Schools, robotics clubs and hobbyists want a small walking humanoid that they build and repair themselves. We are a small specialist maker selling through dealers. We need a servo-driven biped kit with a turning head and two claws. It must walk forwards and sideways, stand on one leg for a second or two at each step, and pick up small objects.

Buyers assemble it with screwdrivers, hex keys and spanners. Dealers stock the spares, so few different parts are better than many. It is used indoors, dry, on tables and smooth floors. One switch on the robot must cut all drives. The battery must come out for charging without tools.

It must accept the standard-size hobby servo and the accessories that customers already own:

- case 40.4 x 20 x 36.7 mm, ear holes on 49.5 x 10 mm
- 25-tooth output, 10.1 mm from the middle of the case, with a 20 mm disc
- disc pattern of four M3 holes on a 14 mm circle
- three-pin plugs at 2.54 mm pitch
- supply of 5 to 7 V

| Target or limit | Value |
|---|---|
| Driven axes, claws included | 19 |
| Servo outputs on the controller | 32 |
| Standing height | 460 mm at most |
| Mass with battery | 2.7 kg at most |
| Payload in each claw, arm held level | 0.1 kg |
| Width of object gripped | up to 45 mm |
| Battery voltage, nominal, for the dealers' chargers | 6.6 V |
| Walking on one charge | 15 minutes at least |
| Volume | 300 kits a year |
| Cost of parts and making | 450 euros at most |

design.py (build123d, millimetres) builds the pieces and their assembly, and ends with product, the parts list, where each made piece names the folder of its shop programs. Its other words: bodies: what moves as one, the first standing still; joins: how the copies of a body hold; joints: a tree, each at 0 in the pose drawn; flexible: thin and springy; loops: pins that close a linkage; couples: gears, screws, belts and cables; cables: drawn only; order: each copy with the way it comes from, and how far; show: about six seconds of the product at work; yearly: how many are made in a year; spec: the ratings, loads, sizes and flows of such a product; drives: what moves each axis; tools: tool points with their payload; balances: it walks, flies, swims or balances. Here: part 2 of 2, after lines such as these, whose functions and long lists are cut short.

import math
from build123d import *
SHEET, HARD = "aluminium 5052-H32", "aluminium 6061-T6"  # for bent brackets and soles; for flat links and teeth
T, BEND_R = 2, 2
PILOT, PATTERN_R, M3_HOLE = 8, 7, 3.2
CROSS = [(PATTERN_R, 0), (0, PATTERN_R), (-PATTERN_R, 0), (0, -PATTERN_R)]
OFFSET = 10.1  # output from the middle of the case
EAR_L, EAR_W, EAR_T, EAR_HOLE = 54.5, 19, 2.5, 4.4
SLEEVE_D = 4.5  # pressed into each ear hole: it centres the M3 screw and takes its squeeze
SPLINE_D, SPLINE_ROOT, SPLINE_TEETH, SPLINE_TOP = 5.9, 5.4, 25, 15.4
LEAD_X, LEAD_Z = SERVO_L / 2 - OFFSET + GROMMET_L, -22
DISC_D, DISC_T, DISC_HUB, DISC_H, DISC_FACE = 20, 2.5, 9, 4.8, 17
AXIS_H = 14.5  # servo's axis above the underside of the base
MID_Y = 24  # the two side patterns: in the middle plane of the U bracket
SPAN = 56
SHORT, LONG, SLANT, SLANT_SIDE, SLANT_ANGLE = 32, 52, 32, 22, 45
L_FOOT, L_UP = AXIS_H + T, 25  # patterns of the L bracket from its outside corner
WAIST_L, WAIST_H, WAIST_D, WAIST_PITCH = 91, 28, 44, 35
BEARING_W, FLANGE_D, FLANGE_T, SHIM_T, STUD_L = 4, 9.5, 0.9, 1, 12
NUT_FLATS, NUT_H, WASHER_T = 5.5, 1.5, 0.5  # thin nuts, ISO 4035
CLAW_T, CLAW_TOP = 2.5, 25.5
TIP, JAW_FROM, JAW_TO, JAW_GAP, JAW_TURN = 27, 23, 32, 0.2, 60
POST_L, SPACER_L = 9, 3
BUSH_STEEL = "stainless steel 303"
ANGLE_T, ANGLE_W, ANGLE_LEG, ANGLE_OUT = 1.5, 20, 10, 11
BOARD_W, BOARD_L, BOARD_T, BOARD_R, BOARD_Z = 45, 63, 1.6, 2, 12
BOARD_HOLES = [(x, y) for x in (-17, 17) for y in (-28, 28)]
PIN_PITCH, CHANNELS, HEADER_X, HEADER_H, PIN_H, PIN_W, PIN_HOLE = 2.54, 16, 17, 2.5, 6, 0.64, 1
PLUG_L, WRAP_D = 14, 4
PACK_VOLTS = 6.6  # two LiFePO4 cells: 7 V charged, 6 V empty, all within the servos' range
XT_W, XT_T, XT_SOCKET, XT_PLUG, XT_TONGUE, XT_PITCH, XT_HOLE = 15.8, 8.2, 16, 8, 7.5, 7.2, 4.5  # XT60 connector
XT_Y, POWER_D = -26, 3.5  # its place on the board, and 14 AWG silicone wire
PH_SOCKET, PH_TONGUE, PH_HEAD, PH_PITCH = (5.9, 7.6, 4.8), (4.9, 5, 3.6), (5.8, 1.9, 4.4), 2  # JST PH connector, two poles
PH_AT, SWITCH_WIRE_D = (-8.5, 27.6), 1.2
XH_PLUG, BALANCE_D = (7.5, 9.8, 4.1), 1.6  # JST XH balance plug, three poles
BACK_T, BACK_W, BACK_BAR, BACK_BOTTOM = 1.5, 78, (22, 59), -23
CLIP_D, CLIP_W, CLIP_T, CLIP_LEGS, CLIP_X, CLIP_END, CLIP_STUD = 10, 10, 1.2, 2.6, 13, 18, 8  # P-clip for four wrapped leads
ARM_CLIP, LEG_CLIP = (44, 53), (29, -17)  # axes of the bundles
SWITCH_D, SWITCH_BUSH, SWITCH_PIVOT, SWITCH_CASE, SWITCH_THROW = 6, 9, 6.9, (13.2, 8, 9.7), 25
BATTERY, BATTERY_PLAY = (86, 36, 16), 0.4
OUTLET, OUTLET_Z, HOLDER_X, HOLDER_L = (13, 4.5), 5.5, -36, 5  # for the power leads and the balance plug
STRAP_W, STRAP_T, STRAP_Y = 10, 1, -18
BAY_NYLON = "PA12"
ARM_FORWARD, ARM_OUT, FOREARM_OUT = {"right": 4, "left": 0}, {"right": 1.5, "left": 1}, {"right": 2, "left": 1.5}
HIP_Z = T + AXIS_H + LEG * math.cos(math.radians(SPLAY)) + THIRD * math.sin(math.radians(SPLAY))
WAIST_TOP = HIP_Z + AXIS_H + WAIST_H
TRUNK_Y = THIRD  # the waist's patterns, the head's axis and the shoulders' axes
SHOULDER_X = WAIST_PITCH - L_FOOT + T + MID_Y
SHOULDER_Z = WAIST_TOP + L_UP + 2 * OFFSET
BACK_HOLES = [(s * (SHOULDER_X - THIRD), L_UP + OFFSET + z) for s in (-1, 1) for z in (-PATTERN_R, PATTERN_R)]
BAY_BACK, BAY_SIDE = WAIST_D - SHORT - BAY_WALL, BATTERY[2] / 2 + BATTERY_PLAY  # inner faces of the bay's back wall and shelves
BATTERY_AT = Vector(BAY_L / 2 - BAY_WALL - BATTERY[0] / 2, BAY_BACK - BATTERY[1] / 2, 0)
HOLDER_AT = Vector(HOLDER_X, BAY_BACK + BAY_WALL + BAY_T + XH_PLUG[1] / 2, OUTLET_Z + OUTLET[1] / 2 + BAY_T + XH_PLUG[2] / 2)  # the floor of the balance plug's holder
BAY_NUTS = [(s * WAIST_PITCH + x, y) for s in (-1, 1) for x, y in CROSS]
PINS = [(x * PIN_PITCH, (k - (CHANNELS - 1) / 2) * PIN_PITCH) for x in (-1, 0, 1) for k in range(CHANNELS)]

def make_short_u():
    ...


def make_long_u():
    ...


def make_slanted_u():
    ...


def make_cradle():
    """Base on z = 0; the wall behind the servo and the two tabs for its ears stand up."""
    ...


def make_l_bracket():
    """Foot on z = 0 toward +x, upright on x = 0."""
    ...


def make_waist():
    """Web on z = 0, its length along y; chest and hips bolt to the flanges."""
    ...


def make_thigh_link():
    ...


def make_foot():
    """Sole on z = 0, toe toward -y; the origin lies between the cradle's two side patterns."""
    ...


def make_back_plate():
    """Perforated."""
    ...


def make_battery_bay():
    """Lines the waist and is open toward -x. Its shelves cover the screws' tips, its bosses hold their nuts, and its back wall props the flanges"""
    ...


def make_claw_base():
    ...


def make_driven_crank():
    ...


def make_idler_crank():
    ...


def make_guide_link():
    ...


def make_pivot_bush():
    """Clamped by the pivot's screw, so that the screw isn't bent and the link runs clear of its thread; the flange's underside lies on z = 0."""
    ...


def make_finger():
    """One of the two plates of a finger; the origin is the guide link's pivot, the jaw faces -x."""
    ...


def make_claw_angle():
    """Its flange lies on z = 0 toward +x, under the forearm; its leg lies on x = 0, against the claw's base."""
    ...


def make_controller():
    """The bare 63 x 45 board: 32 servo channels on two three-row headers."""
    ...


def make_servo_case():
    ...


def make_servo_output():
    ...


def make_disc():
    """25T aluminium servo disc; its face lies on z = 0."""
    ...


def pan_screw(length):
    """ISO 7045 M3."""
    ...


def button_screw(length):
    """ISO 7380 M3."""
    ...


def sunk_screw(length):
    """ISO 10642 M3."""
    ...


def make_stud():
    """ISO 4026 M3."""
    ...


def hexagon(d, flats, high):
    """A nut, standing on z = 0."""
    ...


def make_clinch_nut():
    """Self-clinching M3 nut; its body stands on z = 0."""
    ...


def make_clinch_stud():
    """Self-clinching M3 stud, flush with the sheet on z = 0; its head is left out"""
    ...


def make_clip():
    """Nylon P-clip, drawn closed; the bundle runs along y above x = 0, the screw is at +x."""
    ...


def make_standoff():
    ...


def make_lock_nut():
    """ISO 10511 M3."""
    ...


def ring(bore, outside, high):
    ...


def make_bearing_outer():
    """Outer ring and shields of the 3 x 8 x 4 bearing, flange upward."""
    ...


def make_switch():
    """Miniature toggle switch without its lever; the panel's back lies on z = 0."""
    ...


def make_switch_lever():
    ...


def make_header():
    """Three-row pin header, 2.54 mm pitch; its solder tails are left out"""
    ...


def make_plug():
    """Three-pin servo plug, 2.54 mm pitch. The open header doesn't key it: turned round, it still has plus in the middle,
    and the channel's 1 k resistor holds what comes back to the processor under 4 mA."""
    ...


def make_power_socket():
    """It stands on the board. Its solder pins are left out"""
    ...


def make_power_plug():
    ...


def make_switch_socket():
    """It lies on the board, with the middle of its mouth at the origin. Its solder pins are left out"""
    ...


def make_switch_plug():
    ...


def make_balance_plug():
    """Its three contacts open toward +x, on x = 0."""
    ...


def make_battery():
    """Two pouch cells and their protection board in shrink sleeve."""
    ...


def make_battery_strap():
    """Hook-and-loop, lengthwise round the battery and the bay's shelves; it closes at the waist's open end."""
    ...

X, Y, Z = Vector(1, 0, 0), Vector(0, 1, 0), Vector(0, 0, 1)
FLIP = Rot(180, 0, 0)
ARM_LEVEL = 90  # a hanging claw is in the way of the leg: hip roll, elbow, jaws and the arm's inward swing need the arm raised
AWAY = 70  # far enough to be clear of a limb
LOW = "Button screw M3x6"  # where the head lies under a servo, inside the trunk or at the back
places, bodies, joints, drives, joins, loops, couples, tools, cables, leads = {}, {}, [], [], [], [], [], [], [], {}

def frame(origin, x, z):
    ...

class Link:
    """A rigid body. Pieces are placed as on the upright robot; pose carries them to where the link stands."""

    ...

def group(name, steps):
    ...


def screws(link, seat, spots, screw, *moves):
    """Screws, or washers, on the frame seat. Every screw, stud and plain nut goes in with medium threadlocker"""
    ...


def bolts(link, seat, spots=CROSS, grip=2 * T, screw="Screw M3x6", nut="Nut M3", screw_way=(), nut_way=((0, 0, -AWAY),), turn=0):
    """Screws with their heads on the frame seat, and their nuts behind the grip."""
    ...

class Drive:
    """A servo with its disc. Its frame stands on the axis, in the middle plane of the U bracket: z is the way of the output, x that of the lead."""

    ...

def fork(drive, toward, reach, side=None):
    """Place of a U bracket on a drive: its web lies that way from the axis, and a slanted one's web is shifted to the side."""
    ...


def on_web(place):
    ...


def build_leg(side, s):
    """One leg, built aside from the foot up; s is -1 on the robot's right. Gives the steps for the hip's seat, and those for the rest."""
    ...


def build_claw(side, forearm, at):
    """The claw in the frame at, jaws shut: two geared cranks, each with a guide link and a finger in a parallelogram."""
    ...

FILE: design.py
def build_arm(side, s):
    """One shoulder and arm; s is -1 on the robot's right. Gives the steps for the shoulder's seat, and those for the rest."""
    out, world = X * s, Location()
    x, roll_z = s * (SHOULDER_X + SPAN / 2 - T + SLANT), SHOULDER_Z + SLANT_SIDE
    web_z = roll_z - 2 * OFFSET - L_UP
    pitch = Drive(f"{side} shoulder pitch", (s * SHOULDER_X, TRUNK_Y, SHOULDER_Z), out, Z, Y)
    roll = Drive(f"{side} shoulder roll", (x, TRUNK_Y, roll_z), -Y, Z, out)
    elbow = Drive(f"{side} elbow", (x, TRUNK_Y, web_z - LONG), -Y, -Z, out)
    # A servo turns 90 degrees each way from its centre: the roll's disc is set with the servo centred and the arm 70 degrees out
    shoulder = trunk.hinge(pitch.name, f"{side} shoulder", pitch.at, -X, (-90, 90), ARM_FORWARD[side])
    upper = shoulder.hinge(roll.name, f"{side} upper arm", roll.at, Y * -s, (-10, 150), ARM_OUT[side], after={pitch.name: ARM_LEVEL - ARM_FORWARD[side]})
    forearm = upper.hinge(elbow.name, f"{side} forearm", elbow.at, Y * -s, (-90, 90), FOREARM_OUT[side], after={roll.name: ARM_LEVEL})

    foot = Pos(s * WAIST_PITCH, TRUNK_Y, WAIST_TOP + T)
    block = [{"put": [trunk.put("L bracket", frame((s * (WAIST_PITCH - L_FOOT), TRUNK_Y, WAIST_TOP), out, Z))]}] + pitch.bring(trunk, out, idler=False)
    block += bolts(trunk, pitch.at * Pos(-2 * OFFSET, 0, T - MID_Y), screw=LOW)
    seat = [group(f"{side} shoulder seat", block), trunk.step(f"@{side} shoulder seat", world, out * AWAY)] + screws(trunk, foot, CROSS, "Screw M3x6")

    place = fork(roll, -out, SLANT, -Z)
    slanted = shoulder.put("Slanted U", place)
    steps = pitch.mount(trunk, shoulder) + pitch.centre_screw() + [shoulder.step(slanted, world, out * AWAY)] + screws(shoulder, on_web(place), CROSS, "Screw M3x5")

    place = fork(elbow, Z, LONG)
    bracket = upper.put("Long U", place)
    block = [{"put": [bracket]}, upper.step(upper.put("L bracket", frame((x + s * L_FOOT, TRUNK_Y, web_z), -out, Z)), world, Z * AWAY)]
    block += bolts(upper, Pos(x, TRUNK_Y, web_z + T))
    block += roll.bring(upper, -out) + bolts(upper, roll.seat(-1), screw=LOW) + roll.mount(upper, shoulder, clock=SLANT_ANGLE)
    steps += [group(f"{side} upper arm", block), upper.step(f"@{side} upper arm", world, out * AWAY)] + roll.close()

    wrist_z = web_z - LONG - L_UP
    normal = -Y if s < 0 else -X  # the right claw faces forward, the left one inward
    at = frame(Vector(x, TRUNK_Y, wrist_z - CLAW_TOP) - normal * CLAW_T / 2, Z.cross(normal), normal)
    block, rest = build_claw(side, forearm, at)
    block += [forearm.step(forearm.put("L bracket", frame((x + s * L_FOOT, TRUNK_Y, wrist_z), -out, Z)), world, Z * AWAY)]
    block += bolts(forearm, frame((x, TRUNK_Y, wrist_z + T), normal, Z), CROSS[::2], T + ANGLE_T, turn=30) + rest
    block += elbow.bring(forearm, -out) + bolts(forearm, elbow.seat(1), screw=LOW) + elbow.mount(forearm, upper)
    steps += [group(f"{side} forearm", block), forearm.step(f"@{side} forearm", world, -Z * AWAY)] + elbow.close()
    return seat, steps


def build_chest():
    """A short U bracket with the switch in its web; the head, a bare servo, stands upside down on its upper cheek."""
    world, middle = Location(), WAIST_TOP + SPAN / 2
    # The neck's disc and output stand still on the chest, and the case turns round them
    neck = Drive("head", (0, TRUNK_Y, WAIST_TOP + 3 * SPAN / 2 - T), -Z, Y)
    head = trunk.hinge(neck.name, "head", neck.at, Z, (-90, 90))
    panel = frame((0, TRUNK_Y - SHORT + T, middle), -Z, -Y)
    switch = trunk.put("Switch", panel)
    lever = trunk.hinge("switch", "switch lever", panel * Pos(0, 0, SWITCH_PIVOT), X, (0, SWITCH_THROW), holds_by=[switch, "Switch lever-1"])  # by the switch's own over-centre spring
    steps = [{"put": [trunk.put("Short U", frame((0, TRUNK_Y - SHORT, middle), Z, Y))]}, trunk.step([switch, lever.put("Switch lever", panel)], panel, (0, 0, -AWAY))]
    steps += [trunk.step(trunk.put(piece, panel * Pos(0, 0, z)), panel, Z * (SWITCH_BUSH - z), Z.rotate(Axis.Y, -SWITCH_THROW / 2) * AWAY) for piece, z in (("Switch washer", T), ("Switch nut", T + 0.8))]
    steps += [group("head", neck.servo(head, trunk, world, Z, sleeved=False) + neck.disc() + neck.centre_screw()), head.step("@head", world, Z * AWAY)]
    steps += screws(trunk, neck.face * Pos(0, 0, T), CROSS, "Button screw M3x5", (0, 0, 12), (AWAY, 0, 0))
    under = Pos(0, TRUNK_Y, WAIST_TOP - T) * FLIP
    return [group("chest", steps), trunk.step("@chest", world, Z * AWAY)] + bolts(trunk, under, screw=LOW, screw_way=[(0, 0, 12), (0, -AWAY, 0)], nut_way=[(0, 0, -8), (AWAY, 0, 0)])


BACK = frame((0, TRUNK_Y + AXIS_H, WAIST_TOP), -X, Y)
BOARD = BACK * Pos(0, BOARD_Z, BACK_T + POST_L)
BAY = Pos(0, TRUNK_Y, WAIST_TOP - WAIST_H / 2)
POWER_MOUTH = BOARD * Pos(0, XT_Y, BOARD_T + XT_SOCKET)
SWITCH_MOUTH = BOARD * Pos(PH_AT[0], PH_AT[1] + PH_SOCKET[1] / 2, BOARD_T + PH_SOCKET[2] / 2)


def build_bay():
    """The bay slides into the waist from behind with the sixteen nuts of hips and shoulders; later the battery slides in from the right.
    To change or charge it, the right arm is raised, the plug pulled and the strap opened."""
    world, bay, block = Location(), trunk.put("Battery bay", BAY), []
    for side in (BAY, BAY * FLIP):
        nuts = [trunk.put("Nut M3", side * Pos(*p, WAIST_H / 2 - T - NUT_H) * Rot(0, 0, 30)) for p in BAY_NUTS]
        block += [trunk.step(nuts, side, Z * AWAY)]
    steps = [group("bay", [{"put": [bay]}] + block), trunk.step("@bay", world, Y * AWAY)]
    battery, strap = trunk.put("Battery", BAY * Pos(BATTERY_AT - Z * BATTERY_PLAY)), trunk.put("Battery strap", BAY * Pos(BATTERY_AT.X, STRAP_Y))
    plug = trunk.put("Balance plug", BAY * Pos(HOLDER_AT))
    joins.extend([strap, held, "tie"] for held in (battery, bay))  # hook-and-loop, opened by hand
    joins.append([plug, bay, "press"])  # pushed in by hand, and pulled for the charger
    return steps, [trunk.step(battery, world, -X * 2 * AWAY), {"put": [strap], "in_place": "tied"}, trunk.step(plug, world, -X * AWAY)]


def build_back():
    """The back plate; the controller and the clips; the plugs of switch and battery."""
    world, posts = Location(), [(x, BOARD_Z + y) for x, y in BOARD_HOLES]
    plate = trunk.put("Back plate", BACK)
    clips = [BACK * Pos(s * x, y, BACK_T) * Rot(0, 0, 90 - 90 * s * k) for s in (-1, 1) for (x, y), k in ((ARM_CLIP, -1), (LEG_CLIP, 1))]
    studs = [trunk.put("Clinch stud", at * Pos(CLIP_X, 0, -BACK_T)) for at in clips]
    joins.extend([stud, plate, "press"] for stud in studs)
    block = [{"put": [plate]}, trunk.step(studs, world, -Y * AWAY)] + bolts(trunk, BACK * FLIP, [(x, -y) for x, y in posts], BACK_T, "Button screw M3x5", "Standoff")
    steps = [group("back", block), trunk.step("@back", world, Y * AWAY)] + bolts(trunk, BACK * Pos(0, 0, -T) * FLIP, [(x, -y) for x, y in BACK_HOLES], T + BACK_T, LOW)
    board, top = trunk.put("Controller", BOARD), BOARD * Pos(0, 0, BOARD_T)
    sockets = [trunk.put("Switch socket", SWITCH_MOUTH), trunk.put("Power socket", top * Pos(0, XT_Y))]
    fitted = [trunk.put("Header", top * Pos(x, 0)) for x in (-HEADER_X, HEADER_X)] + sockets
    joins.extend([part, board, "solder"] for part in fitted)
    last = [group("controller", [{"put": [board]}, trunk.step(fitted, world, Y * AWAY)]), trunk.step("@controller", world, Y * AWAY)]
    last += screws(trunk, top, BOARD_HOLES, "Button screw M3x5")
    for piece, local in (("Clip", Pos()), ("Washer", Pos(CLIP_X, 0, CLIP_LEGS)), ("Nut M3", Pos(CLIP_X, 0, CLIP_LEGS + WASHER_T))):
        last += [trunk.step([trunk.put(piece, at * local) for at in clips], world, Y * AWAY)]
    switch, power = trunk.put("Switch plug", SWITCH_MOUTH), trunk.put("Power plug", POWER_MOUTH)
    joins.extend([plug, socket, "press"] for plug, socket in zip((switch, power), sockets))  # held by their sprung contacts and pulled by hand
    return steps, last, [trunk.step(switch, world, Z * (PH_TONGUE[1] + 2), Y * AWAY), trunk.step(power, world, Y * AWAY)]


trunk = Link("trunk")
SIDES = {"right": -1, "left": 1}
order = [{"put": [trunk.put("Waist", frame((0, TRUNK_Y - SHORT, WAIST_TOP - WAIST_H / 2), Z, Y))]}] + build_chest()
limbs = [build(side, s) for build in (build_leg, build_arm) for side, s in SIDES.items()]
bay, battery = build_bay()
back, controller, plug_in = build_back()
order += bay + [step for seat, _ in limbs for step in seat] + back + battery + [step for _, rest in limbs for step in rest] + controller


# ---------------------------------------------------------------- wiring

def cable(d, finish, *through):
    """through: a link, a point on the upright robot and the cable's heading there."""
    cables.append({"d": d, "finish": finish, "through": [[link.name, link.point(Pos(at)), link.way(Location(), *Vector(heading).normalized())] for link, at, heading in through]})


def lead(name, s, channel, *way):
    """A servo's lead, from the grommet along that way to its plug on the header of side s."""
    drive, seat = leads[name], BOARD * Pos(-s * HEADER_X, PINS[channel][1], BOARD_T + HEADER_H)
    plugs.append(trunk.put("Plug", seat))
    channels[s].append(channel)
    joins.append([plugs[-1], f"Header-{1 if s > 0 else 2}", "press"])  # held by its sprung contacts and pulled by hand
    start = (drive.ears * Pos(LEAD_X, 0, LEAD_Z)).position
    heading = (drive.ears * Pos(LEAD_X + 1, 0, LEAD_Z)).position - start
    cable(WRAP_D, "black plastic", (drive.holder, start, heading), *way, (trunk, (seat * Pos(0, 0, PLUG_L)).position, -Y))


def wire_side(side, s):
    link = lambda joint: leads[f"{side} {joint}"].holder
    level = lambda joint: leads[f"{side} {joint}"].at.position.Z
    at = lambda on, x, y, z, heading: (on, Vector(s * x, y, z), Vector(s * heading[0], *heading[1:]))
    thigh, ankle, foot, upper, forearm = map(link, ("knee", "ankle pitch", "ankle roll", "shoulder roll", "elbow"))
    hip, knee, heel, top = level("hip pitch"), level("knee"), level("ankle pitch"), WAIST_TOP

    loop = lambda channel: at(trunk, HEADER_X + 14, 70, top + BOARD_Z + PINS[channel][1], (-1, 0, 0))

    def clipped(clip, u, v, rise, channel):
        """Through one quarter of a clip, upward or downward, and back to the loop behind the header."""
        x, y = clip[0] + u * WRAP_D / 2, BACK.position.Y + BACK_T + CLIP_T + CLIP_D / 2 + v * WRAP_D / 2
        z = top + BOARD_Z + PINS[channel][1]
        turn = at(trunk, 45, 53, z + 10, (0.2, 1, -0.1)) if rise > 0 else at(trunk, 45, 53, z + 2, (0, 1, -0.3))
        return [at(trunk, x, y, top + clip[1] + k * rise * CLIP_W / 2, (0, 0, rise)) for k in (-1, 1)] + [turn, loop(channel)]

    def leg(joint, n, *way):
        """The leg's bundle bows out behind the hip, which is its slack, and climbs to its clip."""
        bow = at(trunk, 9 + 2 * n, 58 + 5 * n, HIP_Z - 26, (0.1, -0.1, 1))
        lead(f"{side} {joint}", s, 2 * n, *way, bow, *clipped(LEG_CLIP, 2 * (n % 2) - 1, 2 * (n // 2) - 1, 1, 2 * n))

    def arm(joint, channel, u, v, *way):
        lead(f"{side} {joint}", s, channel, *way, *clipped(ARM_CLIP, u, v, -1, channel))

    leg("hip pitch", 0, at(thigh, 17, 1, hip - 26, (-1, 0.1, 0)), at(thigh, -2, 12, hip + 6, (-0.1, 0.7, 1)))
    leg("knee", 1, at(thigh, 19, 13, knee - 26, (-0.7, 0.7, 0.1)), at(thigh, 3, 20, knee + 20, (-0.2, 0, 1)), at(thigh, -2, 24, hip + 6, (0, 0.4, 1)))
    leg("ankle pitch", 2, at(ankle, 18, -25, heel + 1, (-1, 0, 0.2)), at(thigh, 2, 8, knee - 14, (0, 0.6, 1)), at(thigh, -2, 36, hip + 2, (0, 0.4, 1)))
    leg("ankle roll", 3, at(foot, 6, 18, heel - 34, (-0.2, -0.7, 1)), at(ankle, 4, -18, heel + 14, (0, 0, 1)), at(thigh, 1, 36, knee - 8, (0, 1, 0.9)), at(thigh, -2, 74, hip + 2, (0, 0.2, 1)))
    lead(f"{side} hip roll", s, 8, at(trunk, 69, 29, HIP_Z + 5, (-0.15, 1, 0.2)), at(trunk, 52, 55, HIP_Z + 2, (-0.6, 0.8, 0.2)), at(trunk, 45, 72, top - 4, (0, 0, 1)), loop(8))
    roll, elbow = level("shoulder roll"), level("elbow")
    # This lead leans outward and is drawn short into its clip, so that it lies under the ear of the turning head
    arm("shoulder pitch", 14, 1, -1, at(trunk, 34, 11, top + 64, (0.8, 0.2, 0.9)), at(trunk, 41.5, 16, top + 68.5, (0.6, 0.8, 0.2)), at(trunk, 45.5, 27, top + 66, (0.1, 0.8, -0.7)))
    arm("shoulder roll", 13, -1, -1, at(upper, 94, 42, roll + 28, (-0.5, 1, 0)), at(trunk, 66, 70, top + 88, (-1, 0, -0.3)), at(trunk, 45, 46, top + 76, (-0.3, -1, -0.3)))
    arm("elbow", 11, -1, 1, at(forearm, 89, 33, elbow - 26, (-0.8, 0.6, 0.1)), at(upper, 96, 62, elbow + 44, (0.3, 0.2, 1)), at(upper, 88, 66, roll + 2, (-1, 0, 0.4)), at(trunk, 52, 48, top + 74, (-1, -1, 0)))
    first = [at(forearm, 82, 58, elbow - 36, (0, 0.7, 1))] if s < 0 else [at(forearm, 136, -9, elbow - 31, (-0.1, 0, 1)), at(forearm, 122, 30, elbow + 4, (-0.4, 0.8, 0.5))]
    arm("claw", 10, 1, 1, *first, at(upper, 98 if s < 0 else 108, 86, elbow + 44, (-0.3 * min(s, 0), 0.2, 1)), at(upper, 90, 84, roll + 2, (-1, -0.4, 0.5)), at(trunk, 56, 52, top + 74, (-1, -1, 0)))


plugs, channels = [], {s: [] for s in SIDES.values()}
for side, s in SIDES.items():
    wire_side(side, s)
lead("head", -1, 15, (trunk, Vector(-2, 62, WAIST_TOP + 91), (0, 1, -0.4)), (trunk, Vector(-9, 85, WAIST_TOP + 54), (-0.3, 0, -1)))
order += [trunk.step(plug, BOARD, Z * AWAY) for plug in plugs] + plug_in


def wire(d, finish, *through):
    """A single wire on the trunk; its points count from the middle of the bay."""
    cable(d, finish, *[(trunk, BAY.position + Vector(*at), heading) for at, heading in through])


def in_bay(at):
    return at.position - BAY.position


PACK_END, TAGS = BATTERY_AT.X - BATTERY[0] / 2, Vector(0, T - SHORT + SWITCH_CASE[2] + 4.2, (WAIST_H + SPAN) / 2)
for k, finish in enumerate(("red plastic", "black plastic")):  # plus, then minus
    x, pole = PACK_END + (POWER_D + 0.3) * (k + 0.4), in_bay(POWER_MOUTH * Pos((k - 0.5) * XT_PITCH, 0, XT_PLUG))
    bend = (pole.X - x) / 2
    wire(POWER_D, finish, ((x, BAY_BACK, OUTLET_Z), Y), ((x, 28, OUTLET_Z), Y), ((x, pole.Y, 0), Y), ((x + bend, pole.Y + bend, 0), X), (pole, -Y))
    end = in_bay(SWITCH_MOUTH * Pos((k - 0.5) * PH_PITCH, PH_HEAD[1]))
    wire(SWITCH_WIRE_D, finish, (TAGS - Z * 4.7 * k, Y), ((end.X - 2, 13, end.Z + 2), (0.1, 0.6, 1)), (end + Vector(0, -7, 8), Y), (end, -Z))
wire(BALANCE_D, "black plastic", ((PACK_END, -6, 0), -X), ((-50.5, -5, 10), (0, 0.2, 1)), ((-47.5, 4, 20), Y), ((-51.5, 13, 16), (-0.2, 0.7, -1)), (HOLDER_AT - X * XH_PLUG[0], X))


if __name__ == "__main__":
    def copies(piece, shape):
        return [place * shape for place in places[piece]]

    assembly = Compound(children=[
        *copies("Waist", make_waist()),  # Waist
        *copies("Cradle", make_cradle()),  # Cradle
        *copies("Short U", make_short_u()),  # Short U
        *copies("Long U", make_long_u()),  # Long U
        *copies("Slanted U", make_slanted_u()),  # Slanted U
        *copies("L bracket", make_l_bracket()),  # L bracket
        *copies("Thigh link", make_thigh_link()),  # Thigh link
        *copies("Foot", make_foot()),  # Foot
        *copies("Back plate", make_back_plate()),  # Back plate
        *copies("Battery bay", make_battery_bay()),  # Battery bay
        *copies("Claw base", make_claw_base()),  # Claw base
        *copies("Claw angle", make_claw_angle()),  # Claw angle
        *copies("Driven crank", make_driven_crank()),  # Driven crank
        *copies("Idler crank", make_idler_crank()),  # Idler crank
        *copies("Guide link", make_guide_link()),  # Guide link
        *copies("Finger", make_finger()),  # Finger
        *copies("Pivot bush", make_pivot_bush()),  # Pivot bush
        *copies("Controller", make_controller()),  # Controller
        *copies("Servo", make_servo_case()),  # Servo
        *copies("Servo output", make_servo_output()),  # Servo output
        *copies("Disc", make_disc()),  # Disc
        *copies("Bearing outer", make_bearing_outer()),  # Bearing outer
        *copies("Bearing inner", ring(3, 4.6, BEARING_W)),  # Bearing inner
        *copies("Shim", ring(3.1, 6, SHIM_T)),  # Shim
        *copies("Stud", make_stud()),  # Stud
        *copies("Clinch nut", make_clinch_nut()),  # Clinch nut
        *copies("Screw M3x5", pan_screw(5)),  # Screw M3x5
        *copies("Screw M3x6", pan_screw(6)),  # Screw M3x6
        *copies("Screw M3x8", pan_screw(8)),  # Screw M3x8
        *copies("Screw M3x14", pan_screw(14)),  # Screw M3x14
        *copies("Button screw M3x5", button_screw(5)),  # Button screw M3x5
        *copies("Button screw M3x6", button_screw(6)),  # Button screw M3x6
        *copies("Sunk screw M3x6", sunk_screw(6)),  # Sunk screw M3x6
        *copies("Nut M3", hexagon(3, NUT_FLATS, NUT_H)),  # Nut M3
        *copies("Ear sleeve", ring(M3_HOLE, SLEEVE_D, EAR_T)),  # Ear sleeve
        *copies("Lock nut", make_lock_nut()),  # Lock nut
        *copies("Washer", ring(3.2, 7, WASHER_T)),  # Washer
        *copies("Spacer", ring(3.2, 6, SPACER_L)),  # Spacer
        *copies("Standoff", make_standoff()),  # Standoff
        *copies("Switch", make_switch()),  # Switch
        *copies("Switch lever", make_switch_lever()),  # Switch lever
        *copies("Switch washer", ring(6.2, 12, 0.8)),  # Switch washer
        *copies("Switch nut", hexagon(SWITCH_D, 8, 2)),  # Switch nut
        *copies("Header", make_header()),  # Header
        *copies("Plug", make_plug()),  # Plug
        *copies("Clinch stud", make_clinch_stud()),  # Clinch stud
        *copies("Clip", make_clip()),  # Clip
        *copies("Power socket", make_power_socket()),  # Power socket
        *copies("Power plug", make_power_plug()),  # Power plug
        *copies("Switch socket", make_switch_socket()),  # Switch socket
        *copies("Switch plug", make_switch_plug()),  # Switch plug
        *copies("Balance plug", make_balance_plug()),  # Balance plug
        *copies("Battery", make_battery()),  # Battery
        *copies("Battery strap", make_battery_strap()),  # Battery strap
    ])


def made(folder, finish, material=SHEET):
    return {"folder": folder, "material": material, "finish": finish}


def plated(name):
    return {"bought": name, "material": "steel", "finish": "nickel plated"}


def tapped(start, end, d=3, pitch=0.5):
    return {"male": False, "d": d, "pitch": pitch, "from": list(start), "to": list(end)}


def both(moves):
    return {f"{side} {joint}": angle for side in SIDES for joint, angle in moves.items()}


BLACK, CLEAR = "black anodised", "aluminium"
SERVO = "hobby servo standard 60 g, digital, metal gears, 180 deg, 5 to 7 V, 2 N m, 6 V 2.5 A"
BEARING = "flanged ball bearing F693ZZ, 3 x 8 x 4, shielded"
SWITCH = "miniature toggle switch MTS-101, bush M6 x 0.75, on-off, 3 A 250 V"

product = {
    "name": "19-axis servo biped with claws",
    "yearly": 300,
    "pieces": {
        **{name: made(name.lower().replace(" ", "_"), BLACK) for name in ("Waist", "Cradle", "Short U", "Long U", "Slanted U", "L bracket", "Foot", "Back plate")},
        "Thigh link": made("thigh_link", BLACK, HARD),
        **{name: made(name.lower().replace(" ", "_"), CLEAR, HARD) for name in ("Claw base", "Driven crank", "Idler crank", "Guide link", "Finger")},
        "Claw angle": made("claw_angle", CLEAR),
        "Pivot bush": made("pivot_bush", "stainless steel", BUSH_STEEL),
        "Battery bay": made("battery_bay", "black plastic", BAY_NYLON),
        "Controller": {"folder": "controller", "material": "FR4", "finish": "green"},
        "Servo": {"bought": SERVO, "material": "pa6, glass-filled", "finish": "black plastic", "grams": 58.8},
        "Servo output": {"bought": SERVO, "material": "brass", "finish": "brass", "grams": 1.2, "threads": [tapped((0, 0, SPLINE_TOP), (0, 0, SPLINE_TOP - 6))]},
        "Disc": {"bought": "servo disc 25T, 20 mm, four M3 on a 14 mm circle", "material": "aluminium", "finish": "aluminium", "grams": 2.2, "threads": [tapped((*p, 0), (*p, -DISC_T)) for p in CROSS]},
        "Bearing outer": {"bought": BEARING, "material": "bearing steel", "finish": "steel", "grams": 0.7},
        "Bearing inner": {"bought": BEARING, "material": "bearing steel", "finish": "steel", "grams": 0.25},
        "Shim": {"bought": "shim ring 3 x 6 x 1, steel, DIN 988", "material": "steel", "finish": "steel", "grams": 0.16},
        "Clinch nut": {"bought": "CLINCH M3", "material": "steel"},
        "Clinch stud": {"bought": f"STUD M3x{CLIP_STUD}", "material": "steel"},
        "Stud": plated(f"ISO4026 M3x{STUD_L}"),
        **{f"Screw {size}": plated(f"ISO7045 {size}") for size in ("M3x5", "M3x6", "M3x8", "M3x14")},
        **{f"Button screw {size}": plated(f"ISO7380 {size}") for size in ("M3x5", "M3x6")},
        "Sunk screw M3x6": plated("ISO10642 M3x6"),
        "Nut M3": plated("ISO4035 M3"),
        "Lock nut": plated("ISO10511 M3"),
        "Washer": plated("ISO7089 M3"),
        "Ear sleeve": {"bought": f"aluminium round spacer M3 x {EAR_T}, plain, outside {SLEEVE_D}", "material": "aluminium", "finish": "aluminium", "grams": 0.05},
        "Spacer": {"bought": "aluminium round spacer M3 x 3, plain, outside 6", "material": "aluminium", "finish": "aluminium", "grams": 0.16},
        "Standoff": {"bought": f"hexagon standoff M3 x {POST_L}, female-female, 5.5 across flats, aluminium", "material": "aluminium", "finish": "aluminium", "grams": 0.5,
                     "threads": [tapped((0, 0, z), (0, 0, POST_L / 2)) for z in (0, POST_L)]},

        "Switch": {"bought": SWITCH, "material": "brass", "finish": "nickel plated", "grams": 3, "threads": [{**tapped((0, 0, 0.5), (0, 0, SWITCH_BUSH), SWITCH_D, 0.75), "male": True}]},
        "Switch lever": {"bought": SWITCH, "material": "brass", "finish": "chrome", "grams": 0.9},
        "Switch washer": {"bought": "panel washer 6.2 x 12 x 0.8", "material": "steel", "finish": "nickel plated", "grams": 0.5},
        "Switch nut": {"bought": "panel nut M6 x 0.75, 8 across flats", "material": "brass", "finish": "nickel plated", "grams": 0.45, "threads": [tapped((0, 0, 0), (0, 0, 2), SWITCH_D, 0.75)]},
        "Header": {"bought": "pin header 3x16, 2.54 mm pitch, straight, 3 A a pin", "material": "pbt", "finish": "black plastic", "grams": 3},
        "Plug": {"bought": "servo plug, 3 pins, 2.54 mm pitch, 3 A", "material": "pa6", "finish": "black plastic", "grams": 0.5},
        "Clip": {"bought": "nylon P-clip 10 mm, 10 wide, M4, black", "material": "pa6", "finish": "black plastic", "grams": 0.85, "flexible": True},
        "Power socket": {"bought": "XT60 socket for boards, upright, 2 poles, 30 A, 60 A peak", "material": "pa6", "finish": "black plastic", "grams": 3.3},
        "Power plug": {"bought": "XT60 plug, 2 poles, 30 A, 60 A peak", "material": "pa6", "finish": "black plastic", "grams": 3.3},
        **{f"Switch {half}": {"bought": f"JST PH {half}, 2 poles, 2 mm pitch, 2 A", "material": "pa6", "finish": "white plastic", "grams": 0.15} for half in ("socket", "plug")},
        "Balance plug": {"bought": "JST XH plug, 3 poles, 2.5 mm pitch, 3 A", "material": "pa6", "finish": "white plastic", "grams": 0.3},
        "Battery": {"bought": f"lithium iron phosphate battery pack 2S {PACK_VOLTS} V 1700 mAh 30C with protection board and thermistor, and balance lead", "material": "lithium iron phosphate", "finish": "green plastic", "grams": 90},
        "Battery strap": {"bought": f"hook-and-loop strap {STRAP_W} x 250", "material": "fabric", "finish": "black fabric", "grams": 1.5},
    },
    "bodies": bodies, "joins": joins, "joints": joints, "loops": loops, "couples": couples,
    "drives": drives, "tools": tools, "order": order,
    "balances": True,  # it walks by stored steps on its wide soles, without a tilt sensor
    # Pack rail: 2S LiFePO4, 6.6 V, 1.7 Ah, 51 A at 30C; two 14 AWG wires to the XT60 pair J1. It is charged to 7 V, out of the robot, through that plug and its balance lead.
    # Servo rail: the pack rail through a 40 A fuse and two P-channel MOSFETs, with no regulator; each channel has a resettable 3 A fuse for its lead, plug and pins.
    #   A servo takes 0.8 A at its steady torque and 2.5 A stalled: 15 A and 47.5 A for all 19. With 30 milliohms in pack, leads and board,
    #   the rail stays at 5.2 V when all 19 start together; the fuse bears that for minutes. A charge lasts some 20 minutes of walking at 4 A, and 5 at 15 A.
    # Logic rail: from J1, ahead of the main fuse, through a 0.5 A fuse, the chest switch, a diode and a low-drop regulator, which holds 3.3 V 0.1 A down to a pack voltage of 4.1 V.
    #   It feeds processor, flash, lamps and buzzer. The processor reads the pack behind the switch, and the buzzer warns at 6 V.
    # Each servo holds its own H-bridge and potentiometer and has no brake; one three-wire lead brings it the servo rail, ground and, through 1 k, its pulse.
    #   Left limbs on header J2, right limbs on J3, counted from the bottom: 0 hip pitch, 2 knee, 4 ankle pitch, 6 ankle roll, 8 hip roll,
    #   10 claw, 11 elbow, 13 shoulder roll, 14 shoulder pitch; the head is 15 on J3.
    # Chest switch: two wires to the keyed socket J7; off, it opens the MOSFETs without the processor's help, and so cuts all drives.
    "cables": cables,
    "show": [
        {"move": {"switch": SWITCH_THROW}, "seconds": 0.3},
        {"move": both({"shoulder roll": 80, "elbow": 40}) | {"head": 50}, "seconds": 1},
        {"move": both({"claw": JAW_TURN, "elbow": 80, "hip pitch": 35, "knee": 65, "ankle pitch": 30}) | {"head": -50}, "seconds": 1.2},
        {"move": both({"shoulder roll": 15, "shoulder pitch": 80, "elbow": -25, "hip pitch": 0, "knee": 0, "ankle pitch": 0}) | {"head": 0}, "seconds": 1.2},
        # The weight goes over the right sole, with the right arm out against it, before the left foot lifts
        {"move": both({"claw": 0, "shoulder roll": 40}) | {"right hip roll": -15, "right ankle roll": -15, "left hip roll": 15, "left ankle roll": 15}, "seconds": 0.8},
        {"move": {"left hip pitch": 45, "left knee": 60, "left ankle pitch": 15, "left hip roll": 16, "left ankle roll": 16, "left shoulder pitch": -30, "right shoulder roll": 70, "right elbow": 20}, "seconds": 1},
        {"move": both({name: 0 for name in ("shoulder pitch", "shoulder roll", "elbow", "hip roll", "hip pitch", "knee", "ankle pitch", "ankle roll")}), "seconds": 1.2},
    ],
    "spec": {"grams": 2100, "volts": PACK_VOLTS},
}
